Hi, we want to bid on the next framework tender for the public emergency-stores agency. They keep medical and relief goods in dense pallet racks and need a four-way pallet shuttle robot: one that runs along storage lanes, turns into the cross aisle without turning its body, and carries a pallet either way. Plan for 200 a year. Pallets are 1,200 x 1,000 mm, up to 1,500 kg, with the 1,200 side and the runners lying across the lane. It should do 1.7 m/s empty and 1 m/s loaded, and stop within 0.75 m from loaded speed if power fails. Lifting a pallet and changing direction may take 4 s each. It should work 7 hours on a charge.

The rack is fixed. Lane rails are 936 mm apart between inner edges, aisle rails 979 mm. Aisle rails lie 13 mm lower, and lane rails have 80 mm gaps where the aisle crosses. Nothing may scrape on a rail it crosses. Stored pallets sit 145 mm above the lane rails. At hand-over points in the aisle they sit 170 mm above lane-rail level, and it must drive under those empty too. Lift every pallet at least 10 mm clear. Free width is 1,040 mm, length at most 1,300 mm, and the service hoist takes 360 kg. The hall is dry but dusty, and nobody enters while shuttles run.

The agency's own fitters do the repairs. They want wear parts they can buy on the open market, and they must be able to take the lifting parts off with hand tools wherever these stopped, battery dead. Stop buttons on both sides must still work after any single fault. We're a plate-working and machining shop: no budget for big tooling at this volume, and no machine that can bore a finished frame in one setting.

---

**Fitting between two sets of rails**

Height decides everything. I count it from the lowest point of the aisle wheels when they are down. Their treads then stand at 5 mm, so the lane rails lie at 18. The lane wheels' treads are at 38, which is 20 above their rails. When the aisle wheels rise by 35, the body sinks 20 and the aisle treads end 15 above their own rails. The belly at 30 clears the lane rails by 12 in the aisle, and the aisle rails by 5 in the lane. The aisle wheels and their carriers hang lower and must pass through the rail gaps. They fill 60 of the 80 mm, from 25 inside the aisle rails' inner edges to 35 outside, so we ask the agency where the gaps lie.

The load plates' top is at 167. In the lane that is 129 above the rails, 16 under a stored pallet. A 35 mm lift brings it to 164, which is 19 clear. In the aisle the same plates are at 149 and 184 against pallets at 170.

One drive with three states could lift and change track, but I need all four combinations of lane or aisle and plates up or down. So each motion gets its own drive.

**Lifting 15 and 18 kN under a 160 mm deck**

The plates lift 1,500 kg, or 14.7 kN. The track change lifts payload and shuttle; with 300 kg of own mass that is 17.7 kN. Eccentrics are the obvious choice, but a 35 mm stroke means 17.5 mm of eccentricity, hence 17.7 x 17.5 = 309 N m before friction, and each row of lifting points needs its own shaft. I choose sliding cams. A flat toothed slider at each end has two sloping slots, so one shaft with two pinions lifts four points.

The track slots rise 35 in 105 and the lift slots 35 in 78. With the 25 mm pinion radius that is 147 and 165 N m before friction. Allowing a friction coefficient of 0.1 in bushes and shoes, I estimate about 245 N m for each. A 2.4 N m servo on a 200:1 reducer at 83% gives 398 N m. Each slot ends in a 12 mm level dwell, so a raised load rests on steel and not on teeth and brake.

At 3,000 rpm the shaft turns 90° a second. The lift needs 206°, or 2.3 s, and the track change 268°, or 3.0 s. If one pinion took all 398 N m, the 25 mm shaft, counted as only the 21 mm left across its keyway, would see 398,000 / 1,818 = 219 MPa in shear. 42CrMo4, quenched and tempered, yields in shear near 430. That pinion's teeth would then see 16 kN, twice their share in an even stall, and its key's 24 x 3 mm flank 442 MPa. That is too near the yield of C45: a longer key or a lower current limit has to be worked out, and a jam at one end is to be tested.

The slots push 35 mm needle cam followers. At 4.4 kN each, the 16 mm stud sees 4,400 x 9.8 / 402 = 107 MPa. Sliders are 19 mm 42CrMo4, hardened and ground; pinions are case-hardened 16MnCr5. C45 shoes with PTFE-lined strips carry the sliders. Hardened 20 mm posts guide the blocks. The aisle wheels' treads are centred in the plane of their posts.

**One travel motor for both directions**

Two travel motors would each need a reducer and some 250 mm of servo on a floor that also holds the battery. Both wheel sets can turn together, since only the set on the rails matters. So one 1.5 kW servo with a 10:1 two-output reducer drives them all. Taking 2% rolling resistance, 1,800 kg needs 353 N, or 19 N m at a 54 mm wheel radius; the drive gives 45 N m rated and 135 peak. At 300 rpm the 108 mm lane wheels run 1.70 m/s and the 110 mm aisle wheels 1.73. Two spring brakes of 5 N m sit one behind the other on the motor, since with a single one the shuttle would coast if it failed. Together they give 100 N m at the wheels, so 1.85 kN and about 0.5 m from 1 m/s, plus their delay; two of 10 would put 200 N m on a reducer made for 150. I reserve 90 mm for the pair, 30 more than for a single brake, and they draw 1 A at 24 V.

08B chains link the shafts to the inner wheels. For the moving aisle wheels a telescopic joint shaft would need length that isn't there, so their chains swing. Their shaft lies at 82, near the middle of the wheel axis' travel from 60 to 95, and the short chain's centre distance changes by only 1.6 mm. A shaft level with the lowered wheels would make it 4 mm. Rollers clamped in slots tension these chains and the primary chain; the driven lane wheels slide along the wall to tension theirs.

The wheels' worst moment is a rail gap. With an end axle hanging free, 56% of one side's 8.8 kN falls on a single inner wheel: 4.9 kN. The bearing next to the wheel then carries 4.9 x 34.5 / 22 = 7.7 kN. On a driven axle a peak chain pull of 2.6 kN puts 2.6 x 73 / 22 = 8.6 kN on the other one, or about 9 with the wheel's load; the one next to the wheel then sees about 10. A 6206 has a static rating of about 11 kN, which is too close: the wheel's traction and an off-centre pallet come on top, and must be added before this bearing is settled. Tyres are TPU moulded on C45 cores, the only pieces that earn a mould at this volume.

**A frame that is bored before it is welded**

A machined one-piece frame is out, since we can't bore it. I build it from S355 plate with tabs and slots: 10 mm side walls and bulkheads, a 6 mm floor, and 8 mm sills and caps that make each bulkhead an I-beam. Bearing seats are bored in the flat plates. Welding moves them a little, so a shaft never depends on more than two frame seats. Reducers and hangers find their line from the shaft, through loose holes and shims. Only the posts' holes are reamed after welding, through each girder before it meets the floor. The bulkheads stand at 432 mm from the middle and the outer lane wheels at 421, so the pallet's load has a short way to the rail.

A shoe presses on the cap beside its web. With 4.4 kN at 14.5 mm from the web's face and only the shoe's 80 mm of 8 mm plate counted, that is 75 MPa.

The load plates are 6 mm S355 on two 12 mm ribs. The pallet's outer runners bear on the 84 mm beyond the ribs. A third of 750 kg, 2.45 kN at 44 mm, gives 150 MPa there; if half of it lands on one end, 225 MPa. Most covers are folded 2 mm sheet, the end panels flat 4 mm plate.

**Power, stops and wiring**

A 51.2 V, 32 Ah lithium iron phosphate pack holds 1,638 Wh. At an assumed mean of 230 W that is 7.1 h. Contacts in the belly charge it through a diode, which keeps the bare pads dead. Each stop button opens two channels with a force-guided relay each. Either relay takes the torque from the drives and drops contactor and brakes, and the controller won't restart unless it reads both relays and the contactor as dropped. All cables lie on the frame; none crosses a moving joint or runs under a chain that can sag. Bearings are sealed on both sides, and a hood covers the interface board.

**Putting it together, and getting back in**

The frame is welded and coated. Lift sliders, jack blocks and posts go in first, then lane wheels, cam drives and travel drive. The carriers come complete from the bench and slide in from the ends. Aisle shaft, chains, electrics, covers, deck and plates follow. The hatch is held by magnets, with breaker and battery under it. Each load plate is held by two M8 screws. Upright slots in the side walls, between the wheels, let a hex key reach them at any height of the plate.

**Check against the brief**

- Payload 1,500 kg: met for lift and plates with a centred load, at 245 of 398 N m and 225 of 355 MPa. Not shown for the frame: no weld holds the cap where a shoe pushes it off its web, so the stitches beside it and their fatigue have to be worked out. Nor is it shown yet for the wheel bearings. The tyres at rail gaps and a strongly off-centre pallet are to be tested.
- Speeds 1.7 and 1 m/s: 1 m/s loaded is met. 1.7 m/s empty is met too. In the lane it takes 3,000 rpm with new tyres and 3,120 with treads worn to 104 mm, so the servo is one that reaches 3,200 at light load; rolling empty takes under 0.4 of its 4.8 N m.
- Stop within 0.75 m: about 0.5 m plus brake delay. It needs a grip of 0.21 on the four driven wheels, so dusty rails are to be tested.
- Lift and track change in 4 s: met, 2.3 and 3.0 s plus ramps.
- Pallet clearance of 10 mm: met, 19 in the lane and 14 at hand-over, or 17 and 12 on worn tyres.
- Rails: flanges measure 932 and 975 over their guiding faces, so they fit. Over crossed rails the smallest clearances are 5 mm at the belly and 5.5 at the swinging chains; the skirts' screw heads run 4.8 above the lane rails. Tyre wear eats into all three, so a lane wheel is changed when its tread is down to 104 mm, and an aisle wheel at 106. That leaves 3 at the belly, 3.5 at the chains and 2.8 under the screw heads. Tyre squash, worst at a gap, comes off these and has to be worked out.
- Size: met, 1,150 long and 1,011 wide over the hub caps.
- Mass under 360 kg: I calculate with 300, but a sum over the pieces comes nearer 325. With the larger battery, stronger brakes and a hand drive to come, under a tenth is left to the limit: not shown until weighed.
- Seven hours: to be tested with a new battery; missed with an aged one, which at 80% lasts 5.7 h. A pack aged to 80% must start with at least 40 Ah, which adds over 3 kg. Its room among the cables round the battery has to be worked out; the mean power, measured with both travel brakes fitted, must confirm that size.
- Dust: to be tested; I claim no sealing class.
- Open-market wear parts: met for bearings, chains, single and duplex sprockets, followers and bushes; missed for the tyred wheels, twin sprockets, pinions and sliders, which are ours. We ask the agency whether our drawings of them and of the tyres' moulds, for any shop to make, will do.
- Dead-battery removal: met for the load plates once the pallet is off; to be tested for the jacks under them. Missed under a pallet, since there is no hand drive to lower a loaded plate. The lift motor needs one that turns against its closed brake; how a fitter reaches it under a pallet has to be worked out.
- Stop after a single fault: the circuit has two channels, to be assessed and tested. If one travel brake fails, the other gives 0.93 kN and stops the load in 0.7 to 1 m, depending on rolling resistance, plus its delay. That can pass 0.75 m, so stronger brakes and a reducer to suit have to be worked out. All braking still hangs on the one reducer, and in the aisle on the primary chain too; both are to be assessed. If either breaks, nothing stops the shuttle: unless that can be ruled out, the wheels' shafts need a brake of their own.
- 200 a year without big tooling: met; only the two tyres need moulds.

The weakest spot is the tyre at a rail gap. 4.9 kN is much for a 108 x 37 mm tread, and the low height leaves hardly any room for a larger wheel.

The model that follows has neither the larger battery, nor the stronger travel brakes with a reducer to suit, nor the lift motor's hand drive yet. It can't be released until they are made, the agency has accepted the drawings and confirmed that the rail gaps lie where the aisle wheels pass, and the sums, tests and assessments above are passed.

design.py (build123d, millimetres) builds the pieces and their assembly, and ends with product, the parts list, where each made piece names the folder of its shop programs. Its other words: bodies: what moves as one, the first standing still; joins: how the copies of a body hold; joints: a tree, each at 0 in the pose drawn; loops: pins that close a linkage; couples: gears, screws, belts and cables; followers: pushed along until they touch; rolls: how it runs on the floor; cables: drawn only; order: each copy with the way it comes from, and how far; show: about six seconds of the product at work; along: threaded on before the wire is fixed; carries: the load of its use; yearly: how many are made in a year; spec: the ratings, loads, sizes and flows of such a product; drives: what moves each axis; tools: tool points with their payload. Part 1 of 4:

FILE: design.py
"""Four-way pallet shuttle for 1,500 kg. Y runs along the storage lane, X along the aisle.

 It works on rails in a fenced rack that nobody
enters while it runs, so the wheels and the gaps under the plates are unguarded. The aisle's rails lie 13 below the lane's,
and the lane's rails have gaps that the carriers pass through. In the aisle the belly clears the lane's rails by 12, and the
chains clear them by 5.5; in the lane the belly clears the aisle's rails by 5. It runs 1.7 m/s empty and 1 m/s under a pallet."""
import math
from collections import defaultdict
from functools import cache

from build123d import *


SIDES = (1, -1)
PITCH = {3: 0.5, 4: 0.7, 5: 0.8, 6: 1, 8: 1.25, 10: 1.5, 16: 1.5}  # of the threads
CLEAR = {3: 3.4, 4: 4.5, 5: 5.5, 6: 6.6, 8: 9, 10: 11}  # clearance holes
LOOSE = {6: 9, 8: 10}  # holes that let a piece be lined up with its shaft
WASHERS = {"Thick washer M6": (17, 6.4, 3), "Washer M8": (16, 8.4, 1.6), "Washer M10": (20, 10.5, 2)}  # DIN 7349 and ISO 7089
SINK = {3: 6.8, 4: 9, 6: 13.5, 8: 18}  # countersinks for ISO 10642 heads
LEAD_IN = 0.5  # chamfer on bores, spigots and shaft ends
RIB_THREAD = 10  # depth of the blind threads in the skirt's ribs
PLAY = 0.2  # between pieces that are cut by laser

# Covers
HALF_WIDTH, HALF_LENGTH = 505, 575
DECK, SKIRT_LOW, BELLY = 160, 45, 30  # heights above the floor
SHEET, BEND = 2, 2  # thickness and inner bend radius, which rounds the sharp edges
PANEL, PANEL_LEDGE, PANEL_LEDGE_X = 4, (260, 12), 180  # the end panel, and the strips on it that carry the end cover
PANEL_BACK = HALF_LENGTH - PANEL
UNDER_DECK = DECK - SHEET
SEAM_X, SEAM_Y, SEAM = 451, 460, 2
ARCH_FROM, ARCH_TO, ARCH_TOP, ARCH_RADIUS = 187, 480, 148, 56
PORT_Y, PORT_Z, PORT = -104, 97, (55, 16)
BUTTON_Z, BUTTON_HOLE = 102.5, 31
GRILLE_Y, GRILLE_Z, GRILLE_PITCH, GRILLE_HOLE, GRILLE_ROWS = 107, 92, 12, 4, 6
NOTCH_X, NOTCH = 492.5, (9, 24)
LAMP_X, LAMP_SLOT = 378, (112, 18)
WINDOW_Z, WINDOW = 143, (57, 24)
EYE_X, EYE_Z, EYE_HOLE = 478, 128.5, 33
HATCH_HALF, HATCH_FROM, HATCH_TO, HATCH_BUTT = 237, -261, 313, 0.3  # the opening; the hatch butts on its front edge
PLATE_X, PLATE_Z, PLATE, PLATE_CORNER = 320, DECK + 1, (120, 960, 6), 2  # its ends reach past the ribs, and carry the pallet's outer runners
PLATE_STEP = 3  # each edge steps in where the plate laps an end cover
SKIRT_RETURN, SKIRT_SCREW_X = 20, 493  # the skirt's lower flange
LIP, DECK_LIP, LIP_HALF, DECK_SLOT = 12, 22, 400, 84  # stiffening lips of the end cover and beside the slot under each plate
DECK_SCREW_X = (PLATE_X - 53, PLATE_X + 53)  # under the plates
LEDGE_LAP, LEDGE_LEG, LEDGE_CORNER, MAGNET, MAGNET_IN = 12, 90, 10, 10, 9
END_FLANGE_FROM = 496  # where the flanges of end cover and corner cap begin
LUG, LUG_Z, LUG_SCREW_Y, LUG_SCREW_PITCH = (32, 42, 5), 69, 555, 22
EYE_SCREW_Y, EYE_SCREW_PITCH = 508, 22

# Welded frame
WALL, WALL_IN, WALL_HALF = 10, 439, PANEL_BACK - 1
WALL_OUT = WALL_IN + WALL
FLOOR, FLOOR_TOP, FLOOR_HOLE = 6, 38, 10  # the holes for M8 are wide, which leaves a land under their countersinks
UNDERSIDE = FLOOR_TOP - FLOOR  # no screw stands out below it
BULKHEAD_Y = 432
FLANGE, FLANGE_WIDTH = 8, 58  # sill and cap of each bulkhead
SILL_TOP, CAP_UNDER = FLOOR_TOP + FLANGE, UNDER_DECK - FLANGE
FLOOR_HALF = BULKHEAD_Y + FLANGE_WIDTH / 2
TONGUE, TONGUE_END = 44, 17  # width of a post's tongue, and its length beyond the post
TAB, BULKHEAD_TABS, FLOOR_TABS = 30, (-410, -170, 0, 170, 410), (-330, -110, 110, 330)
RIB, RIB_Y, RIB_TAB_Z = 8, (180, 487), 75
CROSS_RAIL, CROSS_TOWER, CROSS_TABS = 24, (35, 45), (0, 230)  # cross wall: its low part; how far its high part reaches past aisle shaft and reducer
BUFFER = (150, 8, 2)  # between cross wall and hatch
SIDE_HOLE, TRUNK_HOLE, CORNER_HOLE = (124, 56), (-100, 90), (548, 100)  # cable ways; the first lies under the lane shaft's sprocket, where no chain can sag
GROMMETS = {"Large grommet": (25, 19), "Small grommet": (16, 12)}  # hole and bore
SHAFT_WAY = 36  # a hole that a shaft passes with its key in
CLIPS, CLIP_PAD, CLIP_WALL = {"Large cable clip": 10, "Small cable clip": 6.5}, (16, 12), 1  # bores; the adhesive pad
FLOOR_CLIPS = {  # x, y, turn
    "Large cable clip": [(-56, -320, 0), (-122, 304, 90), (-180, 378, 0), (204, 78, 0)],
    "Small cable clip": [(-200, 390, 0), (20, -22, 0), (-386, -110, 90), (-386, 60, 90), (-340, 162, 0), (-250, -128, 90), (-250, 4, 90), (258, -220, 90),
        (24, -224, 90), (32, -66, 0), (290, -322, 90), (290, -198, 90), (50, 140, 0), (362, 120, 0), (30, 156, 0), (-120, 156, 0), (186, -288, 90),
        (186, -130, 90), (222, -38, 0), (222, -88, 90)]}
PANEL_CLIP_X, PANEL_CLIP_Z = (-280, -190, -100, 235, 280), 141.5  # each keeps two leads above the swinging chains
GROMMET_LIP = (1.5, 1.5)  # how far it laps, and how thick it is

# Chains ISO 606 08B on sprockets of 15 teeth
CHAIN_PITCH, ROLLER, PIN, LINK_HIGH = 12.7, 8.51, 4.45, 11.8
LINK_INNER, LINK_OUTER, LINK_PLATE, CHAIN_WIDE, STRAND_PITCH = 7.75, 11.3, 1.55, 17, 13.92
TEETH, TOOTH_WIDE, SPROCKET_TIPS, SPROCKET_HUB, SPROCKET_LONG, DUPLEX_LONG = 15, 7.2, 66.2, 45, 28, 35
SPROCKET_RADIUS = CHAIN_PITCH / 2 / math.sin(math.pi / TEETH)
HALF_TOOTH = 180 / TEETH
HUB_END = SPROCKET_LONG - TOOTH_WIDE / 2  # from a sprocket's row to the end of its hub
TWIN_LONG = 42
TWIN_ROWS = (TWIN_LONG - HUB_END, TWIN_LONG - TOOTH_WIDE / 2)  # two plain sprockets that face opposite ways lie in a twin's rows
SPROCKET_SCREW_Z, DUPLEX_SCREW_Z, TWIN_SCREW_Z = 14, 17.5, sum(TWIN_ROWS) / 2
LINKS = {"Short lane chain": 32, "Long lane chain": 76, "Primary chain": 46, "Short swing chain": 40, "Long swing chain": 50}
CHAIN_SLACK = 0.3  # off the lane chains' centre distances, so that they don't run tight
TENSIONER, TENSIONER_LONG, TENSIONER_GAP, TENSIONER_STUD = 30, 50, 2, (10, 25)  # a roller that is clamped in a slot

# Wheels and shafts. The chains' lengths place the driven lane wheels.
STROKE = 35  # of the plates, and of the cross wheels
LANE_Z, LANE_OUTER_Y = 92, 421
WHEELS = {"lane": (108, 120, 17, 54), "cross": (110, 120, 13, 50)}  # tread, flange, and where the tread begins and ends
CROSS_Z, CROSS_INNER_X, CROSS_OUTER_X = WHEELS["cross"][1] / 2, 185, 375
POST_X = (CROSS_INNER_X + CROSS_OUTER_X) / 2
SHAFT, SHAFT_Z, LANE_SHAFT_Z = 25, 90, 116
AISLE_SHAFT_X, AISLE_Z, GEARBOX_X = 32, 82, 225  # the aisle shaft lies near the middle of the cross wheels' stroke
SHAFT_PLAY = 0.05  # hubs and bearings slide along the long shafts; retaining compound holds the bearings
SHAFT_FLOAT = 0.4  # at each end of a long shaft, so that the welded frame's width doesn't clamp its bearings
SHORT_RUN, LONG_RUN = (math.sqrt(((LINKS[chain] - TEETH) / 2 * CHAIN_PITCH - CHAIN_SLACK) ** 2 - (LANE_SHAFT_Z - LANE_Z) ** 2) for chain in ("Short lane chain", "Long lane chain"))
LANE_INNER_Y = (SHORT_RUN + LONG_RUN) / 2
LANE_SHAFT_Y = LANE_INNER_Y - SHORT_RUN
LANE_WHEEL_Y = (-LANE_OUTER_Y, -LANE_INNER_Y, LANE_INNER_Y, LANE_OUTER_Y)
CROSS_WHEEL_X = (-CROSS_OUTER_X, -CROSS_INNER_X, CROSS_INNER_X, CROSS_OUTER_X)
KEY_WIDE, KEY_HIGH, KEY_FLOOR, KEY_TOP = 8, 7, 8.5, 15.8  # DIN 6885; the floors in shaft and hub from the axis
WHEEL_KEY, DUPLEX_KEY = ("Square key", 16), ("Square key", 32)  # form B, which bears over its whole length
SPROCKET_KEY, HUB_KEY, TRAVEL_KEY, CAM_KEY = (("Key", length) for length in (25, 32, 63, 100))  # form A

# Bearings
BEARINGS = {"Shaft": (SHAFT, 52, 15, 33.6, 44), "Wheel": (30, 62, 16, 40, 52)}  # 6205-NR and 6206: bore, outside, width, the rings' shoulders
BALLS = {"Shaft": 7.9, "Wheel": 9.5}
BEARING, BEARING_WIDE = BEARINGS["Shaft"][1:3]
AXLE, WHEEL_BEARING, WHEEL_BEARING_WIDE = BEARINGS["Wheel"][:3]
SNAP_RING, SNAP_RING_THICK, SHAFT_BEARING_OUT = 57.9, 1.12, 3.6  # ISO 464: the ring's back lies so far from the face, which so stands out of its wall
RING_BOSS = (33, 1)  # on a hub, where it meets a shaft bearing's inner ring
SEAT_K5 = 0.01  # a bearing seat's oversize

# Wheel unit, measured outward from the face that it is bolted to
HOUSING_BORE, SPIGOT_PLAY, SPIGOT_LONG = 72, 0.1, 12
HOUSING_FLANGE, HOUSING_FLANGE_THICK, HOUSING_BOLTS = 106, 7, 90
HOUSING_BARREL, HOUSING_LONG, HOUSING_LIP = 74, 33, 55
TAKE_UP, TAKE_UP_SCREWS, TAKE_UP_SLOT = (-1, 10), (88, 30), 7.5  # a driven lane wheel slides so far from the lane shaft, which tensions its chain
BEARINGS_AT, COLLAR = (-7, 15), 36
CIRCLIP_GROOVE, CIRCLIP_SLOT, CIRCLIP_THICK = 65, 2.15, 2  # DIN 472, 62 x 2
CIRCLIP_WIDE, CIRCLIP_LUG, CIRCLIP_HOLE, CIRCLIP_GAP = 5.5, 7.3, 2.5, 9
HUB_FROM, HUB_TO, HUB_PLAY, END_GAP = 34, 50, 0.02, 0.2
WHEEL_FROM, TYRE, TYRE_GROOVE, TYRE_GROOVE_PITCH = 8, 8, (4, 2), 16
CORE_HOLLOW, CORE_RECESS = 78, 60
CAP, CAP_THICK, CAP_EDGE, CAP_RING, CAP_RING_LONG, CAP_PRESS = 100, 2.5, 1, 2, 3.6, 0.09
CAP_RELIEF = 1  # over the tyre, which bulges there; a lever goes in to take the cap off
WASHER, WASHER_THICK, END_THREAD = 32, 4, 15

# Chain rows, and the hangers that carry the aisle shaft's ends
WALL_BEARING, BULKHEAD_BEARING = WALL_OUT + SHAFT_BEARING_OUT, BULKHEAD_Y + WALL / 2 + SHAFT_BEARING_OUT  # the bearings' outer faces
LANE_TWIN_X = WALL_BEARING - BEARING_WIDE - SHAFT_FLOAT
LONG_ROW, SHORT_ROW = (LANE_TWIN_X - z for z in TWIN_ROWS)
PRIMARY_ROW, PRIMARY_ROLLER, PRIMARY_SLOT = 214, 133, (67, 90)  # the roller's distance from the aisle shaft; the heights between which it is set
CARRIER_IN, CARRIER = 464.5, 10
CARRIER_OUT = CARRIER_IN + CARRIER
HANGER, HANGER_IN, HANGER_WIDE, HANGER_SHOULDER = 10, 505, 140, 95
HANGER_BLOCK, HANGER_SCREW_Z, HANGER_SCREW_PITCH = (80, 25), 122, 28
SWING_ROLLER, SWING_SLOT = 55, (44, 65)  # as for the primary chain
HANGER_BEARING = HANGER_IN + HANGER + SHAFT_BEARING_OUT
AISLE_TWIN_Y = HANGER_BEARING + SHAFT_FLOAT
SHORT_SWING_ROW, LONG_SWING_ROW = (AISLE_TWIN_Y + z for z in TWIN_ROWS)
ROW_END = AISLE_TWIN_Y + TWIN_LONG
SPACER, SPACER_BORE, SPACER_LONG = 32, SHAFT + 1, ROW_END - SPROCKET_LONG - CARRIER_OUT - HUB_TO  # between a cross wheel and its sprocket
CHAINS = {  # how far away and how high the far sprocket lies from the twin or aisle sprocket; its roller's distance, slot and side (1: inside the chain)
    "Short lane chain": (SHORT_RUN, LANE_Z - LANE_SHAFT_Z, None),
    "Long lane chain": (LONG_RUN, LANE_Z - LANE_SHAFT_Z, None),
    "Primary chain": (GEARBOX_X - AISLE_SHAFT_X, LANE_SHAFT_Z - AISLE_Z, (PRIMARY_ROLLER, PRIMARY_SLOT, 1)),
    "Short swing chain": (CROSS_INNER_X - AISLE_SHAFT_X, CROSS_Z - AISLE_Z, (SWING_ROLLER, SWING_SLOT, -1)),
    "Long swing chain": (CROSS_INNER_X + AISLE_SHAFT_X, CROSS_Z - AISLE_Z, (SWING_ROLLER, SWING_SLOT, -1))}

# Cam drives
MODULE, PINION_TEETH, PRESSURE_ANGLE, BACKLASH = 2.5, 20, 20, 0.4
PINION_RADIUS, RACK_PITCH = MODULE * PINION_TEETH / 2, MODULE * math.pi
PINION_LONG, PINION_WIDE, PINION_HUB, PINION_SCREW_Z = 40, 20, 42, 31
SLIDER, SLIDER_PLAY, SLIDER_RIM, SLIDER_CORNER = 19, 0.5, 8, 8  # ground on both faces from 20 plate
CAMS = {  # shaft's x, slider's y, followers' x, slider's run
    "track": (100, BULKHEAD_Y + 19.5, POST_X, 117),
    "lift": (-40, BULKHEAD_Y - 18, PLATE_X, 90)}
DWELL, DWELL_BLEND = 12, 30  # each slot is level at its loaded end, so that the load rests on the shoes and not on the drive
TURN = {cam: math.floor(math.degrees(run / PINION_RADIUS)) for cam, (*_, run) in CAMS.items()}  # of each shaft, just short of the slots' ends, which are the hard stops
FOLLOWER, FOLLOWER_WIDE, FOLLOWER_GAP, FOLLOWER_STUD, FOLLOWER_STUD_LONG, FOLLOWER_THREAD = 35, 18, 0.8, 16, 32.5, 17  # KR35
FOLLOWER_Z, FOLLOWER_PLAY = 80.5, 0.25  # the load keeps each roller on one flank of its slot
SHOULDER_Y = {"track": 462, "lift": 401}  # where the followers bear on their blocks
SHOE_LONG, SHOE_WEB, SHOE_STRIP, SHOE_LIP, SHOE_SCREWS = 80, 6, 1, (2.5, 7), 50
POST, POST_HOLE, POST_LEAD_IN, POST_THREAD, POST_IN = 20, 20.02, 1, 18, 44  # the post stands POST_IN behind a follower's shoulder
BUSH, BUSH_LONG, BUSH_PLAY = 23, 15, 0.05
BLOCK_HIGH = 67
GUIDE_WIDE, GUIDE_BACK, GUIDE_BOSS, BLOCK_SCREWS, BLOCK_COUNTERBORE = 55, 16, 30, (38, 41), (12, 7)
SETTING = 1  # holes this much larger than their screws let a block be set to its post
JACK_WIDE, JACK_BACK, JACK_WINGS, JACK_WING_THICK = 56, 20, 80, 18
TRACK_POST_Y, LIFT_POST_Y = SHOULDER_Y["track"] + POST_IN, SHOULDER_Y["lift"] - POST_IN
CARRIER_OPENING, CARRIER_BAR = 252, 25  # shafts, hanger and cable pass over the bar that joins the carrier's halves
PLATE_RIB, PLATE_RIB_LOW, PLATE_RIB_HALF, PLATE_LEG, LEG_PLAY = 12, 133, 396, 58, 1
LEG_LOW = FOLLOWER_Z - BLOCK_HIGH / 2 + JACK_WING_THICK
LEG_SCREW_Y, LEG_SLOT, LEG_ACCESS = 352, 3, 18  # a key reaches this screw from outside, between the wheels

# Servo motors with an 80 flange (70 spigot, 90 bolt circle, 19 shaft) and their reducers
MOTOR, MOTOR_FLANGE, MOTOR_SPIGOT, MOTOR_BOLTS, MOTOR_SHAFT, MOTOR_SHAFT_LONG = 80, 10, 70, 90, 19, 35
STATOR_LONG, BRAKE_LONG, ENCODER_LONG = {"travel": 126, "cam": 86}, {"travel": 90, "cam": 40}, 34
BRAKES = {"travel": 2, "cam": 1}  # one behind the other, so that the shuttle still stops if one fails
REDUCERS = {"travel": (80, 100, 60), "cam": (100, 122, 80)}  # cube, axis to motor face, pitch of the mounting holes
OUTPUT_STAGE = {"travel": 0, "cam": 36}  # a planetary stage behind the bevel, which lengthens the cube toward the bulkhead
REDUCER_TUBE, REDUCER_THREAD, CAM_REDUCER_Y = 38, 14, 292
CAM_CASE_Y = CAM_REDUCER_Y + OUTPUT_STAGE["cam"] / 2
SHIM = (24, 20, 2)  # a stack of 0.05 to 1 mm leaves, which lines a reducer up with its shaft
FOOT, FOOT_SCREWS = (21, 9), {"travel": (102, 50), "cam": (122, 128)}  # how far a foot stands out and how thick it is; its screws along x and y
STUB_SCREWS = (60, 28)  # tapped holes round the travel reducer's stub
CROSS_WALL_Y = LANE_SHAFT_Y + REDUCERS["travel"][0] / 2 + SHIM[2]  # the face that this reducer is screwed to
REDUCER_ENDS = {"track": -1, "lift": 1}  # the end of the shuttle that each cam drive lies at
TRAVEL_RATIO, CAM_RATIO = 10, 200
ARM, ARM_TONGUE, ARM_NECK = 6, 40, 60
PEDESTAL_HIGH = LANE_SHAFT_Z - REDUCERS["travel"][0] / 2 - FLOOR_TOP - SHIM[2]

# Electrics
EAR, EAR_THICK, EAR_HOLE, PLUG_LONG = 14, 3, 8, 10
UP, DOWN, RIGHT, LEFT, REAR, FRONT = (0, 0, 1), (0, 0, -1), (1, 0, 0), (-1, 0, 0), (0, 1, 0), (0, -1, 0)
UNITS = {  # length, width, height; each plug: where it sits, which way it points, its cable's diameter
    "Breaker": ((90, 40, 64), {"line": ((-45, 0, 20), LEFT, 8), "load": ((45, 0, 20), RIGHT, 8)}),
    "Contactor": ((60, 48, 56), {"in": ((-18, 24, 12), REAR, 8), "out": ((18, 24, 12), REAR, 8), "coil": ((0, 24, 28), REAR, 4)}),
    "Distribution block": ((160, 48, 34), {
        **{name: ((x, 24, 12), REAR, d) for name, x, d in (("switched", -64, 8), ("plus", -32, 8), ("unswitched", 0, 8), ("minus", 32, 8), ("converter", 64, 5))},
        **{name: ((x, -24, 12), FRONT, d) for name, x, d in (("track", -60, 8), ("travel", -10, 8), ("lift", 30, 8), ("charge", 64, 8))},
        "precharge": ((-48, 0, 34), UP, 4)}),
    "Servo drive": ((100, 76, 32), {
        **{name: ((x, 38, 12), REAR, d) for name, x, d in (("supply", -30, 8), ("stop", -10, 4), ("bus in", 8, 4), ("bus out", 30, 4))},
        "motor": ((-24, -10, 32), UP, 8), "encoder": ((24, -10, 32), UP, 5)}),
    "Converter": ((100, 48, 30), {"in": ((30, 24, 12), REAR, 5), "out": ((-30, 24, 12), REAR, 5)}),
    "Controller": ((112, 88, 56), {name: ((x, 44, 14), REAR, d) for name, x, d in (("board", -44, 8), ("radio", -20, 5), ("reader", 0, 5), ("bus", 20, 4), ("battery", 40, 4))}),
    "Radio": ((80, 48, 26), {"data": ((-24, -24, 12), FRONT, 5)}),
    "Code reader": ((60, 40, 34), {"data": ((30, 0, 16), RIGHT, 5)}),
    "Charging contacts": ((84, 56, 26), {"power": ((-26, 0, 26), UP, 8)}),
    "Charge diode": ((72, 30, 24), {"in": ((26, 0, 24), UP, 8), "out": ((-26, 0, 24), UP, 8)}),
    "Junction box": ((88, 28, 18), {name: ((12 * k - 36, 0, 18), UP, 4 if k else 6) for k, name in enumerate(("trunk", 1, 2, 3, 4, 5, 6))}),
    "Obstacle sensor": ((60, 24, 22), {"lead": ((0, 0, 22), UP, 4)}),
    "Side sensor": ((56, 22, 16), {"lead": ((0, -11, 8), FRONT, 4)}),
    "Sounder": ((70, 70, 18), {"lead": ((35, 0, 10), RIGHT, 4)})}
FLOOR_UNITS = {  # piece, x, y, turn
    "breaker": ("Breaker", -5, -130, 90), "contactor": ("Contactor", 148, -186, 90), "block": ("Distribution block", 148, -20, 90),
    "track drive": ("Servo drive", 340, -150, 90), "travel drive": ("Servo drive", 340, -10, 90), "lift drive": ("Servo drive", 200, 312, 90),
    "converter": ("Converter", -130, -366, 0), "controller": ("Controller", -308, -286, 0), "radio": ("Radio", -316, 90, 180),
    "reader": ("Code reader", -6, 40, 90), "charge": ("Charging contacts", 326, 300, 180), "diode": ("Charge diode", 326, 222, 0),
    "right box": ("Junction box", 324, 78, 0), "left box": ("Junction box", -320, 42, 0)}
FLOOR_WINDOWS = {"Radio": (30, 30), "Code reader": (40, 24), "Charging contacts": (70, 40)}  # what looks through the floor
BATTERY, BATTERY_AT, BATTERY_SCREWS = (162, 340, 113), (-141, -60), (100, 356)
BATTERY_PLUGS = {name: ((x, -BATTERY[1] / 2, 50), FRONT, d) for name, x, d in (("plus", 35, 8), ("minus", 5, 8), ("data", -35, 4))}
TRAY_HIGH = 32
BOARD, BOARD_THICK, BOARD_CORNER, BOARD_AT, BOARD_POST = (100, 190), 1.6, 3, (-318, -88), 10
BOARD_HOLES = [(side * (BOARD[0] / 2 - 5), row * (BOARD[1] / 2 - 5)) for side in SIDES for row in (-1, 0, 1)]
BOARD_SOCKETS = {
    "supply": (-30, -86), "front box": (-10, -86), "controller": (-40, -36), "left box": (-26, 86), "left stop": (-2, 86), "right box": (22, 86),
    **{name: (40, y) for name, y in (("precharge", -78), ("contactor", -64), ("travel brake", -52), ("track brake", -40), ("lift brake", -28),
                                     ("track drive", -14), ("travel drive", 14), ("lift drive", 30), ("rear box", 48), ("right stop", 66))}}
HOOD, HOOD_POST, HOOD_SCREWS, HOOD_SIDES = (120, 218), 80, (84, 202), (78, 10)  # over the board; its wall toward the chain, and its drip edge
DEVICE_PLATE, DEVICE_PLATE_Z, STANDOFF, STANDOFFS = (320, 84, 3), 94, 45, (104, 64)
DEVICE_X = WALL_OUT + STANDOFF
PALLET_SENSOR, PALLET_SCREW_Z, PALLET_SCREW_PITCH = (32, 20, 16), 129, 20
END_BOX = (110, 138)  # x and z on the end panel, above the chains
LAMP_DEEP, LAMP_STUD_Z, LAMP_STUD_PITCH = 12, 133, 96
CORNER_SENSOR = (44, 36, 44)  # along the lane, high, across
SWITCH, SWITCH_LONG, SWITCH_GAP = 8, 45, 2  # inductive, M8 x 1
TRACK_SWITCH_X, LIFT_SWITCH_X = 157, 222
SWITCH_Z = {1: 88, -1: 106}  # right and left: each sees solid steel beside the slot
BRACKET, BRACKET_Y = (30, 30, 78), -384  # wide, foot, high


# ---------------------------------------------------------------- Features that several pieces share

def bent_section(*outer):
    """The section of a bent sheet whose outer face runs through these points, turning left."""
    ways = [(Vector(b) - Vector(a)).normalized() for a, b in zip(outer, outer[1:])]
    lefts = [Vector(-way.Y, way.X) for way in ways]
    shifts = [lefts[0], *(a + b for a, b in zip(lefts, lefts[1:])), lefts[-1]]
    inner = [Vector(point) + shift * SHEET for point, shift in zip(outer, shifts)]
    with BuildSketch() as section:
        with BuildLine():
            FilletPolyline(*outer, radius=BEND + SHEET)
            FilletPolyline(*inner, radius=BEND)
            Line(outer[0], inner[0])
            Line(outer[-1], inner[-1])
        make_face()
    return section.sketch


def half_section(points):
    """The half section of a turned piece, from (diameter, z) points."""
    with BuildSketch(Plane.XZ) as section:
        with BuildLine():
            Polyline(*[(d / 2, z) for d, z in points], close=True)
        make_face()
    return section.sketch


def rectangle(x0, x1, y0, y1, mode=Mode.ADD, radius=0):
    """A rectangle between two corners, in the open sketch."""
    with Locations(((x0 + x1) / 2, (y0 + y1) / 2)):
        if radius:
            RectangleRounded(abs(x1 - x0), abs(y1 - y0), radius, mode=mode)
        else:
            Rectangle(abs(x1 - x0), abs(y1 - y0), mode=mode)


def holes(d, points):
    """Round holes in the open sketch."""
    with Locations(*points):
        Circle(d / 2, mode=Mode.SUBTRACT)


def rod(d, z0, z1, mode=Mode.ADD):
    """A cylinder along z, in the open part."""
    with Locations((0, 0, (z0 + z1) / 2)):
        Cylinder(d / 2, abs(z1 - z0), mode=mode)


def tapped_hole(d, depth):
    """A blind thread at each current location, drilled three pitches deeper."""
    CounterBoreHole((d - PITCH[d]) / 2, d / 2, depth, depth + 3 * PITCH[d])


def grid(centre, pitch):
    """The corners of a rectangular pattern; a pitch of 0 leaves two of them."""
    return sorted({(centre[0] + a * pitch[0] / 2, centre[1] + b * pitch[1] / 2) for a in SIDES for b in SIDES})


def housing_bolts(centre):
    return grid(centre, (HOUSING_BOLTS * math.sqrt(0.5),) * 2)


def take_up_screws():
    return grid((0, 0), TAKE_UP_SCREWS)


def upright_slot(x, low, high, width):
    """In the open sketch."""
    SlotCenterPoint((x, (low + high) / 2), (x, high), width, mode=Mode.SUBTRACT)


def key_seat(z):
    """Where a key lies on the +x side of a shaft: on its keyway's floor, with its length along the shaft."""
    return Plane((KEY_FLOOR, 0, z), x_dir=(0, 0, 1), z_dir=(1, 0, 0))


def keyway_long(key):
    """The cutter's round ends lie beyond a square key."""
    kind, length = key
    return length + KEY_WIDE * (kind == "Square key")


def shaft_keyway(z, key):
    with BuildSketch(key_seat(z)) as slot:
        SlotOverall(keyway_long(key), KEY_WIDE)
    return slot.sketch


def hub_keyway(length):
    """Broached through a hub, on its +x side."""
    Box(KEY_TOP, KEY_WIDE, 2 * length, align=(Align.MIN, Align.CENTER, Align.CENTER), mode=Mode.SUBTRACT)


def set_screw_hole(hub, z):
    """An M6 through a hub, onto its key."""
    with Locations(Plane((0, 0, z), z_dir=RIGHT)):
        rod(6, 0, hub / 2, Mode.SUBTRACT)


def ear_holes(unit):
    """Where the screws of an electrical unit stand: two for a narrow one, else four."""
    length, width, _ = UNITS[unit][0]
    return grid((0, 0), (length + 2 * EAR_HOLE, width - 16 if width > 30 else 0))


def floor_place(name):
    _, x, y, turn = FLOOR_UNITS[name]
    return Pos(x, y, FLOOR_TOP) * Rot(0, 0, turn)


def sunk_holes(d, points, top):
    """Countersunk holes down through the open part, from the face at this height."""
    with Locations(*[(x, y, top) for x, y in points]):
        CounterSinkHole(CLEAR[d] / 2, SINK[d] / 2, counter_sink_angle=90)


# ---------------------------------------------------------------- Welded frame

POSTS = [(side * x, y) for x, y in ((POST_X, TRACK_POST_Y), (PLATE_X, LIFT_POST_Y)) for side in SIDES]  # at the rear end


def shoe_places(cam, low):
    """A shoe lies over and under each follower, and one more under the pinion."""
    shaft_x, y, follower_x, _ = CAMS[cam]
    return [(x, y) for x in (-follower_x, follower_x, *([shaft_x] if low else []))]


def shoe_screws(cams=CAMS, low=True):
    return [hole for cam in cams for place in shoe_places(cam, low) for hole in grid(place, (SHOE_SCREWS, 0))]


def foot_screws(name):
    """Of the track, lift or travel reducer, in the floor."""
    if name == "travel":
        return grid((GEARBOX_X, LANE_SHAFT_Y), FOOT_SCREWS["travel"])
    return grid((CAMS[name][0], REDUCER_ENDS[name] * CAM_CASE_Y), FOOT_SCREWS["cam"])


def floor_threads():
    """The floor's tapped holes, by size."""
    units = [(floor_place(name) * Pos(hole)).position for name, (unit, *_) in FLOOR_UNITS.items() for hole in ear_holes(unit)]
    brackets = [hole for side in SIDES for hole in grid((side * LIFT_SWITCH_X, BRACKET_Y + BRACKET[1] - 10), (BRACKET[0] - 14, 0))]
    return {3: [(BOARD_AT[0] + x, BOARD_AT[1] + y) for x, y in BOARD_HOLES], 4: [(p.X, p.Y) for p in units] + brackets + grid(BOARD_AT, HOOD_SCREWS),
            5: grid(BATTERY_AT, BATTERY_SCREWS), 6: [hole for name in ("travel", *CAMS) for hole in foot_screws(name)]}


def floor_sinks():
    """The posts' screws, which go in from below."""
    return [(x, end * y) for x, y in POSTS for end in SIDES]


@cache
def make_floor_plate():
    with BuildPart() as floor:
        with BuildSketch():
            Rectangle(2 * WALL_IN, 2 * FLOOR_HALF)
            with GridLocations(2 * POST_X, 0, 2, 1):
                RectangleRounded(TONGUE, 2 * (TRACK_POST_Y + TONGUE_END), 6)  # under the carriers' posts
            with Locations(*[(0, y) for y in FLOOR_TABS]):
                Rectangle(2 * WALL_OUT, TAB)
            for end in SIDES:
                holes(10, [(x, end * y) for x, y in shoe_screws()])  # for the key
            with Locations(*[(x, CROSS_WALL_Y + RIB / 2) for x in CROSS_TABS]):
                Rectangle(TAB + PLAY, RIB + PLAY, mode=Mode.SUBTRACT)
            for d, points in floor_threads().items():
                holes(d, points)
            for unit, x, y, turn in FLOOR_UNITS.values():
                if unit in FLOOR_WINDOWS:
                    with Locations((x, y)):
                        RectangleRounded(*[size + 2 for size in FLOOR_WINDOWS[unit]], 5, rotation=turn, mode=Mode.SUBTRACT)
        extrude(amount=FLOOR)
        with Locations(*[Plane((x, y, 0), z_dir=DOWN) for x, y in floor_sinks()]):
            CounterSinkHole(FLOOR_HOLE / 2, SINK[8] / 2, counter_sink_angle=90)
    return floor.part


def wall_threads():
    """A side wall's tapped holes, by size, as (y, z)."""
    return {
        4: grid((0, DEVICE_PLATE_Z), STANDOFFS) + [hole for end in SIDES for hole in grid((end * EYE_SCREW_Y, EYE_Z), (0, EYE_SCREW_PITCH))],
        6: [hole for end in SIDES for hole in housing_bolts((end * LANE_OUTER_Y, LANE_Z))]}


def lug_screws(end):
    return grid((end * LUG_SCREW_Y, LUG_Z), (0, LUG_SCREW_PITCH))


def rims(part, *diameters):
    """The round edges of these diameters."""
    return [edge for edge in part.edges().filter_by(GeomType.CIRCLE) if edge.is_closed and any(abs(2 * edge.radius - d) < 0.005 for d in diameters)]


@cache
def make_side_wall():
    with BuildPart() as wall:
        with BuildSketch():
            rectangle(-WALL_HALF, WALL_HALF, UNDERSIDE, UNDER_DECK)
            for end in SIDES:
                rectangle(end * SEAM_Y, end * WALL_HALF, UNDER_DECK - SHEET, UNDER_DECK, Mode.SUBTRACT)  # clears the end cover's bend
                with Locations(*[(end * y, RIB_TAB_Z) for y in RIB_Y]):
                    Rectangle(RIB + PLAY, TAB + PLAY, mode=Mode.SUBTRACT)
                holes(CLEAR[5], lug_screws(end))
                holes(GROMMETS["Small grommet"][0], [(end * CORNER_HOLE[0], CORNER_HOLE[1])])
                holes(HOUSING_BORE, [(end * LANE_OUTER_Y, LANE_Z)])
                with Locations((end * (LANE_INNER_Y + sum(TAKE_UP) / 2), LANE_Z)):
                    SlotCenterToCenter(TAKE_UP[1] - TAKE_UP[0], HOUSING_BORE, mode=Mode.SUBTRACT)  # the wheel's load bears on its upper flank
                    with Locations(*[(y, z) for z, y in take_up_screws()]):
                        SlotCenterToCenter(TAKE_UP[1] - TAKE_UP[0], TAKE_UP_SLOT, mode=Mode.SUBTRACT)
                upright_slot(end * LEG_SCREW_Y, FOLLOWER_Z, FOLLOWER_Z + STROKE, LEG_ACCESS)  # a lifting plate comes off at any height
            for y in FLOOR_TABS:
                rectangle(y - (TAB + PLAY) / 2, y + (TAB + PLAY) / 2, UNDERSIDE, FLOOR_TOP, Mode.SUBTRACT)
            holes(BEARING, [(LANE_SHAFT_Y, LANE_SHAFT_Z)])
            holes(GROMMETS["Large grommet"][0], [SIDE_HOLE])
            for d, points in wall_threads().items():
                holes(d, points)
        extrude(amount=WALL)
        chamfer(rims(wall, HOUSING_BORE, BEARING), LEAD_IN)
    return wall.part


ARM_Z = SHAFT_Z + REDUCERS["cam"][0] / 2


def hanger_screws(x=0, z=0):
    return [(x + k * HANGER_SCREW_PITCH, z) for k in (-1, 0, 1)]


@cache
def make_bulkhead():
    with BuildPart() as bulkhead:
        with BuildSketch():
            rectangle(-WALL_IN, WALL_IN, SILL_TOP, CAP_UNDER)
            with Locations(*[(x, (SILL_TOP + CAP_UNDER) / 2) for x in BULKHEAD_TABS]):
                Rectangle(TAB, UNDER_DECK - FLOOR_TOP - 4)  # the tabs end 2 short, for plug welds
            with Locations((-WALL_IN, LANE_Z), (WALL_IN, LANE_Z)):
                RectangleRounded(12, HOUSING_BORE + 4, 4, mode=Mode.SUBTRACT)  # clears the outer wheels' housings
            for x, *_ in CAMS.values():
                rectangle(x - ARM_TONGUE / 2, x + ARM_TONGUE / 2, ARM_Z - 1, CAP_UNDER, Mode.SUBTRACT)  # takes a torque arm
            holes(BEARING, [(x, SHAFT_Z) for x, *_ in CAMS.values()])
            holes(SHAFT_WAY, [(AISLE_SHAFT_X, AISLE_Z)])
            holes(8, hanger_screws(AISLE_SHAFT_X, HANGER_SCREW_Z))
            holes(GROMMETS["Small grommet"][0], [TRUNK_HOLE])
            holes(SWITCH, [(side * TRACK_SWITCH_X, z) for side, z in SWITCH_Z.items()])
        extrude(amount=WALL)
        chamfer(rims(bulkhead, BEARING), LEAD_IN)
    return bulkhead.part


def flange_sinks():
    """The shoes' screws, mirrored so that one piece serves as sill and cap at both ends."""
    return sorted({(side * x, y - BULKHEAD_Y) for x, y in shoe_screws() for side in SIDES})


@cache
def make_flange_plate():
    with BuildPart() as flange:
        with BuildSketch():
            Rectangle(2 * WALL_IN, FLANGE_WIDTH)
            for x, y in POSTS:
                reach = y - BULKHEAD_Y
                rectangle(x - TONGUE / 2, x + TONGUE / 2, 0, reach + math.copysign(TONGUE_END, reach), radius=6)
                holes(POST_HOLE, [(x, reach)])
            with Locations(*[(x, 0) for x in BULKHEAD_TABS]):
                Rectangle(TAB + PLAY, WALL + PLAY, mode=Mode.SUBTRACT)
            holes(3, [(side * x, 0) for x in DECK_SCREW_X for side in SIDES])
        extrude(amount=FLANGE)
        chamfer(ShapeList(rims(flange, POST_HOLE)).group_by(Axis.Z)[-1], LEAD_IN)
        sunk_holes(4, flange_sinks(), FLANGE)
    return flange.part


RIB_WIDE = HALF_WIDTH - SHEET - WALL_OUT - PLAY


@cache
def make_skirt_rib():
    low = SKIRT_LOW + SHEET
    with BuildPart() as rib:
        with BuildSketch() as outline:
            rectangle(0, RIB_WIDE, low, UNDER_DECK)
            chamfer(outline.vertices().group_by(Axis.X)[-1], 3)  # clears the skirt's bends
            rectangle(0, SHEET + 1, DECK - LIP - 2, UNDER_DECK, Mode.SUBTRACT)  # clears the end cover's lip
            rectangle(2 - WALL, 0, RIB_TAB_Z - TAB / 2, RIB_TAB_Z + TAB / 2)
        extrude(amount=RIB)
        with Locations(Plane((SKIRT_SCREW_X - WALL_OUT, low, RIB / 2), z_dir=FRONT)):
            tapped_hole(4, RIB_THREAD)
    return rib.part


CROSS_WALL_TOP = UNDER_DECK - BUFFER[2]


def stub_screws():
    return grid((GEARBOX_X, LANE_SHAFT_Z), STUB_SCREWS)


@cache
def make_cross_wall():
    """It stiffens the floor, and takes the primary chain's pull from the aisle shaft's middle bearing to the travel reducer."""
    rail = FLOOR_TOP + CROSS_RAIL
    with BuildPart() as wall:
        with BuildSketch() as outline:
            rectangle(-WALL_IN, WALL_IN, FLOOR_TOP, rail)
            rectangle(AISLE_SHAFT_X - CROSS_TOWER[0], GEARBOX_X + CROSS_TOWER[1], FLOOR_TOP, CROSS_WALL_TOP)
            fillet([corner for corner in outline.vertices() if corner.Y > FLOOR_TOP + 1 and abs(corner.X) < WALL_IN - 1], 6)
            with Locations(*[(x, FLOOR_TOP) for x in CROSS_TABS]):
                Rectangle(TAB, 2 * (FLOOR - 1))
            SlotCenterPoint((GEARBOX_X, CROSS_WALL_TOP), (GEARBOX_X, LANE_SHAFT_Z), SHAFT + 5, mode=Mode.SUBTRACT)  # the stub drops in here
            holes(LOOSE[8], stub_screws())
            upright_slot(AISLE_SHAFT_X + PRIMARY_ROLLER, *PRIMARY_SLOT, CLEAR[TENSIONER_STUD[0]])
            holes(BEARING, [(AISLE_SHAFT_X, AISLE_Z)])
            holes(SHAFT_WAY, [(CAMS["track"][0], SHAFT_Z)])
        extrude(amount=RIB)
        chamfer(rims(wall, BEARING), LEAD_IN)
    return wall.part


# ---------------------------------------------------------------- Wheels

def housing_outside():
    spigot, c = HOUSING_BORE - SPIGOT_PLAY, LEAD_IN
    return [(spigot - 2 * c, -SPIGOT_LONG), (spigot, c - SPIGOT_LONG), (spigot, 0), (HOUSING_FLANGE, 0), (HOUSING_FLANGE, HOUSING_FLANGE_THICK),
            (HOUSING_BARREL, HOUSING_FLANGE_THICK), (HOUSING_BARREL, HOUSING_LONG - c), (HOUSING_BARREL - 2 * c, HOUSING_LONG)]


HOUSING_SEAT_END = BEARINGS_AT[1] + WHEEL_BEARING_WIDE


def housing_inside():
    return [(WHEEL_BEARING + 2 * LEAD_IN, -SPIGOT_LONG), (WHEEL_BEARING, LEAD_IN - SPIGOT_LONG), (WHEEL_BEARING, HOUSING_SEAT_END), (HOUSING_LIP, HOUSING_SEAT_END), (HOUSING_LIP, HOUSING_LONG)]


@cache
def housing_blank():
    with BuildPart() as housing:
        revolve(half_section(housing_outside() + housing_inside()[::-1]), Axis.Z)
        rod(CIRCLIP_GROOVE, BEARINGS_AT[0] - CIRCLIP_SLOT, BEARINGS_AT[0], Mode.SUBTRACT)
    return housing.part


@cache
def make_wheel_housing():
    with BuildPart() as housing:
        add(housing_blank())
        with Locations(*[(x, y, HOUSING_FLANGE_THICK) for x, y in housing_bolts((0, 0))]):
            CounterSinkHole(CLEAR[6] / 2, SINK[6] / 2, depth=HOUSING_FLANGE_THICK, counter_sink_angle=90)
    return housing.part


@cache
def make_take_up_housing():  # screwed from inside the wall, so that it is set with its wheel on
    with BuildPart() as housing:
        add(housing_blank())
        with Locations(*[(x, y, HOUSING_FLANGE_THICK) for x, y in take_up_screws()]):
            Hole(6 / 2, HOUSING_FLANGE_THICK)
    return housing.part


AXLE_TAIL = SHORT_ROW - TOOTH_WIDE / 2 - WALL_OUT  # a driven lane axle reaches in to its sprocket
AXLE_NOSE = ROW_END - CARRIER_OUT  # and a driven cross axle out to its own
HUB_KEYED = ((HUB_FROM + HUB_TO) / 2 - END_GAP / 2, WHEEL_KEY)
AXLES = {  # inner end, outer end, and each key with its middle
    "Idle axle": (BEARINGS_AT[0], HUB_TO, [HUB_KEYED]),
    "Lane drive axle": (AXLE_TAIL, HUB_TO, [HUB_KEYED, (AXLE_TAIL + SPROCKET_LONG / 2, SPROCKET_KEY)]),
    "Cross drive axle": (BEARINGS_AT[0], AXLE_NOSE, [HUB_KEYED, (AXLE_NOSE - SPROCKET_LONG / 2 - LEAD_IN, SPROCKET_KEY)])}


def axle_outside(name):
    tail, nose, _ = AXLES[name]
    seat, hub, c, nose = AXLE + SEAT_K5, SHAFT - HUB_PLAY, LEAD_IN, nose - END_GAP
    collar, neck, shoulder = (BEARINGS_AT[0] + WHEEL_BEARING_WIDE, BEARINGS_AT[1]), AXLE - PLAY, tail + SPROCKET_LONG
    if tail < BEARINGS_AT[0]:
        start = [(hub - 2 * c, tail), (hub, tail + c), (hub, shoulder), (neck - 2 * c, shoulder), (neck, shoulder + c), (neck, BEARINGS_AT[0] - 1), (seat, BEARINGS_AT[0])]
    else:
        start = [(seat - 2 * c, tail), (seat, tail + c)]
    return start + [(seat, collar[0]), (COLLAR, collar[0]), (COLLAR, collar[1]), (seat, collar[1]), (seat, HUB_FROM - c), (seat - 2 * c, HUB_FROM),
                    (hub, HUB_FROM), (hub, nose - c), (hub - 2 * c, nose)]


def axle(name):
    outside = axle_outside(name)
    tail, nose = outside[0][1], outside[-1][1]
    with BuildPart() as part:
        revolve(half_section([(0, tail), *outside, (0, nose)]), Axis.Z)
        for z, key in AXLES[name][2]:
            extrude(shaft_keyway(z, key), amount=SHAFT, mode=Mode.SUBTRACT)
        with Locations((0, 0, nose)):
            tapped_hole(6, END_THREAD)
    return part.part


@cache
def make_idle_axle():
    return axle("Idle axle")


@cache
def make_lane_drive_axle():
    return axle("Lane drive axle")


@cache
def make_cross_drive_axle():
    return axle("Cross drive axle")


def core_outside(kind):
    tread, flange, start, end = WHEELS[kind]
    seat = tread - 2 * TYRE
    return [(flange - 2, WHEEL_FROM), (flange, WHEEL_FROM + 1), (flange, start - 2), (flange - 4, start), (seat, start), (seat, end)]


def tyre_grooves(kind):
    """Where the two grooves in a core's seat begin and end."""
    middle = sum(WHEELS[kind][2:]) / 2
    return [(middle + (side * TYRE_GROOVE_PITCH - TYRE_GROOVE[0]) / 2, middle + (side * TYRE_GROOVE_PITCH + TYRE_GROOVE[0]) / 2) for side in SIDES]


def groove_rings(kind):
    seat = WHEELS[kind][0] - 2 * TYRE
    with BuildPart() as rings:
        for start, end in tyre_grooves(kind):
            rod(seat, start, end)
            rod(seat - 2 * TYRE_GROOVE[1], start, end, Mode.SUBTRACT)
    return rings.part


def core_recess(kind):
    """From the outer face to the bore; a lane wheel's takes the hub cap."""
    end, c = WHEELS[kind][3], LEAD_IN
    recess = [(CORE_RECESS + 2 * c, end), (CORE_RECESS, end - c), (CORE_RECESS, HUB_TO)] if end > HUB_TO else []
    return recess + [(SHAFT + 2 * c, HUB_TO), (SHAFT, HUB_TO - c)]


def core_hollow():
    """From the inner face to the bore; it goes over the housing."""
    c = LEAD_IN
    return [(CORE_HOLLOW + 2 * c, WHEEL_FROM), (CORE_HOLLOW, WHEEL_FROM + c), (CORE_HOLLOW, HUB_FROM), (SHAFT + 2 * c, HUB_FROM), (SHAFT, HUB_FROM + c)]


def wheel_core(kind):
    """The tyre is bonded to a seat that is knurled, blasted and primed, and it fills two grooves there."""
    with BuildPart() as core:
        revolve(half_section(core_outside(kind) + core_recess(kind) + core_hollow()[::-1]), Axis.Z)
        add(groove_rings(kind), mode=Mode.SUBTRACT)
        hub_keyway(HUB_TO + 1)
    return core.part


@cache
def make_lane_wheel_core():
    return wheel_core("lane")


@cache
def make_cross_wheel_core():
    return wheel_core("cross")


def tyre(kind):
    tread, _, start, end = WHEELS[kind]
    with BuildPart() as ring:
        rod(tread, start, end)
        fillet(ring.edges().sort_by(Axis.Z)[-1], 1)
        rod(tread - 2 * TYRE, start, end, Mode.SUBTRACT)
        add(groove_rings(kind))
    return ring.part


@cache
def make_lane_tyre():
    return tyre("lane")


@cache
def make_cross_tyre():
    return tyre("cross")


def cap_outside():
    """Its ring is pressed into the core's recess."""
    ring, seat = CORE_RECESS + CAP_PRESS, WHEELS["lane"][0] - 2 * TYRE
    return [(ring - 2 * LEAD_IN, -CAP_RING_LONG), (ring, LEAD_IN - CAP_RING_LONG), (ring, 0), (seat, 0), (seat, CAP_RELIEF), (CAP, CAP_RELIEF), (CAP, CAP_THICK)]


@cache
def make_hub_cap():
    with BuildPart() as cap:
        revolve(half_section([(0, -CAP_RING_LONG), *cap_outside(), (0, CAP_THICK)]), Axis.Z)
        fillet(cap.edges().sort_by(Axis.Z)[-1], CAP_EDGE)
        rod(CORE_RECESS - 2 * CAP_RING, -CAP_RING_LONG, PLAY, Mode.SUBTRACT)  # clears the end washer
    return cap.part


@cache
def make_end_washer():
    with BuildPart() as washer:
        rod(WASHER, 0, WASHER_THICK)
        chamfer(washer.edges().sort_by(Axis.Z)[-1], LEAD_IN)
        sunk_holes(6, [(0, 0)], WASHER_THICK)
    return washer.part


# ---------------------------------------------------------------- Shafts and chain drives

CROSS_BEARING = CROSS_WALL_Y + RIB + SHAFT_BEARING_OUT
TRACK_PINION_Y, LIFT_PINION_Y = BULKHEAD_BEARING + SHAFT_FLOAT, BULKHEAD_BEARING - BEARING_WIDE - SHAFT_FLOAT
DUPLEX_FACE = (STRAND_PITCH + TOOTH_WIDE) / 2  # from the middle of a duplex sprocket's rows
DUPLEX_MIDDLE = PRIMARY_ROW - DUPLEX_FACE + DUPLEX_LONG / 2
SHAFTS = {  # half the length between its end washers, and each key with its middle
    "Lane shaft": (WALL_BEARING + SHAFT_FLOAT, [(GEARBOX_X, TRAVEL_KEY)] + [(side * (LANE_TWIN_X - TWIN_LONG / 2), HUB_KEY) for side in SIDES]),
    "Aisle shaft": (ROW_END, [(DUPLEX_MIDDLE, DUPLEX_KEY)] + [(end * (AISLE_TWIN_Y + TWIN_LONG / 2), HUB_KEY) for end in SIDES]),
    "Track shaft": (TRACK_PINION_Y + PINION_LONG, [(-CAM_CASE_Y, CAM_KEY)] + [(end * (TRACK_PINION_Y + PINION_LONG / 2), HUB_KEY) for end in SIDES]),
    "Lift shaft": (BULKHEAD_BEARING + SHAFT_FLOAT, [(CAM_CASE_Y, CAM_KEY)] + [(end * (LIFT_PINION_Y - PINION_LONG / 2), HUB_KEY) for end in SIDES])}


def long_shaft(name):
    half, keys = SHAFTS[name]
    with BuildPart() as shaft:
        rod(SHAFT - SHAFT_PLAY, -half, half)
        chamfer(rims(shaft, SHAFT - SHAFT_PLAY), LEAD_IN)
        for z, key in keys:
            extrude(shaft_keyway(z, key), amount=SHAFT, mode=Mode.SUBTRACT)
        with Locations(*[Plane((0, 0, end * half), z_dir=(0, 0, end)) for end in SIDES]):
            tapped_hole(6, END_THREAD)
    return shaft.part


@cache
def make_lane_shaft():
    return long_shaft("Lane shaft")


@cache
def make_aisle_shaft():
    return long_shaft("Aisle shaft")


@cache
def make_track_shaft():
    return long_shaft("Track shaft")


@cache
def make_lift_shaft():
    return long_shaft("Lift shaft")


@cache
def make_spacer_tube():
    with BuildPart() as tube:
        rod(SPACER, 0, SPACER_LONG)
        rod(SPACER_BORE, 0, SPACER_LONG, Mode.SUBTRACT)
    return tube.part


@cache
def tooth_gaps():
    """The gaps of a sprocket to ISO 606: a roller's seat, and a flank on each side."""
    seat, flank, angle = 0.505 * ROLLER, 0.12 * ROLLER * (TEETH + 2), 70 - 45 / TEETH
    toward = Vector(-1, 0).rotate(Axis.Z, -angle)
    start, centre = (Vector(SPROCKET_RADIUS, 0) + toward * r for r in (seat, seat + flank))
    middle, tip = (centre + (start - centre).rotate(Axis.Z, turn) for turn in (9, 18))
    flipped = lambda point: Vector(point.X, -point.Y)
    with BuildSketch() as gap:
        with BuildLine():
            ThreePointArc(start, (SPROCKET_RADIUS - seat, 0), flipped(start))
            ThreePointArc(start, middle, tip)
            ThreePointArc(flipped(start), flipped(middle), flipped(tip))
            Line(tip, flipped(tip))
        make_face()
    with BuildSketch() as gaps:
        with PolarLocations(0, TEETH):
            add(gap.sketch)
    return gaps.sketch


def tooth_row(z):
    """The turned outline of one row of teeth, which narrow toward their tips."""
    root, side, half = SPROCKET_TIPS - CHAIN_PITCH, 1.6, TOOTH_WIDE / 2
    return [(root, z - half), (SPROCKET_TIPS, z - half + side), (SPROCKET_TIPS, z + half - side), (root, z + half)]


def hub_bore(start, end):
    """The bore of a hub in its half section, with a lead-in at both ends."""
    c = LEAD_IN
    return [(SHAFT + 2 * c, end), (SHAFT, end - c), (SHAFT, start + c), (SHAFT + 2 * c, start)]


def raised_row(z):
    """A row of teeth that rises from the hub on both sides."""
    row = tooth_row(z)
    return [(SPROCKET_HUB, row[0][1]), *row, (SPROCKET_HUB, row[-1][1])]


def twin_boss():
    boss, long = RING_BOSS
    return [(boss, 0), (boss, long), (SPROCKET_HUB, long)]

@cache
def make_twin_sprocket():
    """One sits at each end of the lane shaft and of the aisle shaft. Its boss meets the bearing, which sets its rows."""
    with BuildPart() as twin:
        revolve(half_section([*twin_boss(), *raised_row(TWIN_ROWS[0]), *raised_row(TWIN_ROWS[1])[:-1], *hub_bore(0, TWIN_LONG)]), Axis.Z)
        extrude(tooth_gaps(), amount=TWIN_LONG, dir=UP, mode=Mode.SUBTRACT)
        hub_keyway(TWIN_LONG)
        set_screw_hole(SPROCKET_HUB, TWIN_SCREW_Z)
    return twin.part


@cache
def make_bearing_hanger():
    """It carries the aisle shaft beside its sprocket, and the rollers of both swing chains."""
    wide, (neck, high) = HANGER_WIDE / 2, HANGER_BLOCK
    side = [(wide, BELLY), (wide, HANGER_SHOULDER), (neck / 2, HANGER_SCREW_Z + high / 2)]
    with BuildPart() as hanger:
        with BuildSketch() as outline:
            Polygon(*side, *[(-x, z) for x, z in side[::-1]], align=None)
            fillet(outline.vertices(), 6)
            holes(BEARING, [(0, AISLE_Z)])
            holes(LOOSE[8], hanger_screws(z=HANGER_SCREW_Z))
            for x in (-SWING_ROLLER, SWING_ROLLER):
                upright_slot(x, *SWING_SLOT, CLEAR[TENSIONER_STUD[0]])
        extrude(amount=HANGER)
        chamfer(rims(hanger, BEARING), LEAD_IN)
    return hanger.part


HANGER_BLOCK_LONG = HANGER_IN - BULKHEAD_Y - WALL / 2


@cache
def make_hanger_block():
    with BuildPart() as block:
        with BuildSketch():
            Rectangle(*HANGER_BLOCK)
            holes(CLEAR[8], hanger_screws())
        extrude(amount=HANGER_BLOCK_LONG)
    return block.part


# ---------------------------------------------------------------- Lift and track change

def pinion_outline():
    """Involute teeth, the first of them on the +x axis."""
    pressure = math.radians(PRESSURE_ANGLE)
    base, root, tip = PINION_RADIUS * math.cos(pressure), PINION_RADIUS - 1.25 * MODULE, PINION_RADIUS + MODULE
    involute = lambda angle: math.tan(angle) - angle
    half = lambda r: math.degrees((RACK_PITCH / 2 - BACKLASH) / (2 * PINION_RADIUS) + involute(pressure) - involute(math.acos(min(base / r, 1))))
    polar = lambda r, angle: Vector(r, 0).rotate(Axis.Z, angle)
    step, foot = 360 / PINION_TEETH, root + 0.3 * MODULE
    with BuildSketch() as outline:
        with BuildLine():
            for k in range(PINION_TEETH):
                for side in SIDES:
                    flank = [polar(r, k * step + side * half(r)) for r in (foot, base, PINION_RADIUS, (PINION_RADIUS + tip) / 2, tip)]
                    Spline(*flank)
                ThreePointArc(polar(tip, k * step - half(tip)), polar(tip, k * step), polar(tip, k * step + half(tip)))
                ThreePointArc(polar(foot, k * step + half(foot)), polar(root, (k + 0.5) * step), polar(foot, (k + 1) * step - half(foot)))
        make_face()
    return outline.sketch


@cache
def make_pinion():
    boss, boss_long = RING_BOSS
    with BuildPart() as pinion:
        extrude(Plane.XY.offset(boss_long) * pinion_outline(), amount=PINION_WIDE, dir=UP)
        rod(boss, 0, boss_long)
        rod(PINION_HUB, boss_long + PINION_WIDE, PINION_LONG)
        rod(SHAFT, 0, PINION_LONG, Mode.SUBTRACT)
        chamfer(rims(pinion, SHAFT), LEAD_IN)
        hub_keyway(PINION_LONG)
        set_screw_hole(PINION_HUB, PINION_SCREW_Z)
    return pinion.part


SLIDER_LOW, SLIDER_TOP = SILL_TOP + SHOE_WEB + SHOE_STRIP, CAP_UNDER - SHOE_WEB - SHOE_STRIP - SLIDER_PLAY
RACK_Z = SHAFT_Z - PINION_RADIUS


def rack_gaps(cam):
    """The middle of each gap; one lies under the shaft."""
    shaft_x, _, _, run = CAMS[cam]
    return [shaft_x + k * RACK_PITCH for k in range(-math.ceil(run / RACK_PITCH) - 2, 3)]


def cam_slot(cam):
    """About its follower. The track's is level where the cross wheels are down, and its upper flank bears;
    the lift's is level where the plates are up, and its lower flank bears."""
    run = CAMS[cam][3]
    knee, off = ((-DWELL, 0), -1) if cam == "track" else ((DWELL - run, STROKE), 1)
    with BuildSketch() as slot:
        with BuildLine() as middle:
            FilletPolyline(*[(x, z + off * FOLLOWER_PLAY / 2) for x, z in ((0, 0), knee, (-run, STROKE))], radius=DWELL_BLEND)
        SlotArc(middle.wire(), FOLLOWER + FOLLOWER_PLAY)
    return slot.sketch


def slider_blank(cam, stock=0):
    """Two heads on a bar. The followers lie at the low end of the slots, and rise as the slider runs toward +x."""
    _, _, follower_x, run = CAMS[cam]
    reach = FOLLOWER / 2 + SLIDER_RIM
    with BuildSketch() as blank:
        rectangle(-follower_x, follower_x, SLIDER_LOW - stock, RACK_Z + MODULE)
        for x in (-follower_x, follower_x):
            rectangle(x - run - reach, x + reach, SLIDER_LOW - stock, SLIDER_TOP + stock)
        fillet(blank.vertices(), SLIDER_CORNER)
        with Locations((-follower_x, FOLLOWER_Z), (follower_x, FOLLOWER_Z)):
            add(cam_slot(cam), mode=Mode.SUBTRACT)
    return blank.sketch


def slider(cam):
    lean, depth = math.tan(math.radians(PRESSURE_ANGLE)), 1.25 * MODULE
    mouth, bottom = RACK_PITCH / 4 + MODULE * lean, RACK_PITCH / 4 - depth * lean
    with BuildPart() as part:
        extrude(slider_blank(cam), amount=SLIDER, dir=UP)
        with BuildSketch():
            with Locations(*[(x, RACK_Z) for x in rack_gaps(cam)]):
                Polygon((-bottom, -depth), (bottom, -depth), (mouth, MODULE), (-mouth, MODULE), align=None)
        extrude(amount=SLIDER, mode=Mode.SUBTRACT)
    return part.part


@cache
def make_track_slider():
    return slider("track")


@cache
def make_lift_slider():
    return slider("lift")


SHOE_GROOVE = SLIDER + SLIDER_PLAY
SHOE_WIDE, SHOE_HIGH = SHOE_GROOVE + 2 * SHOE_LIP[0], SHOE_WEB + SHOE_LIP[1]
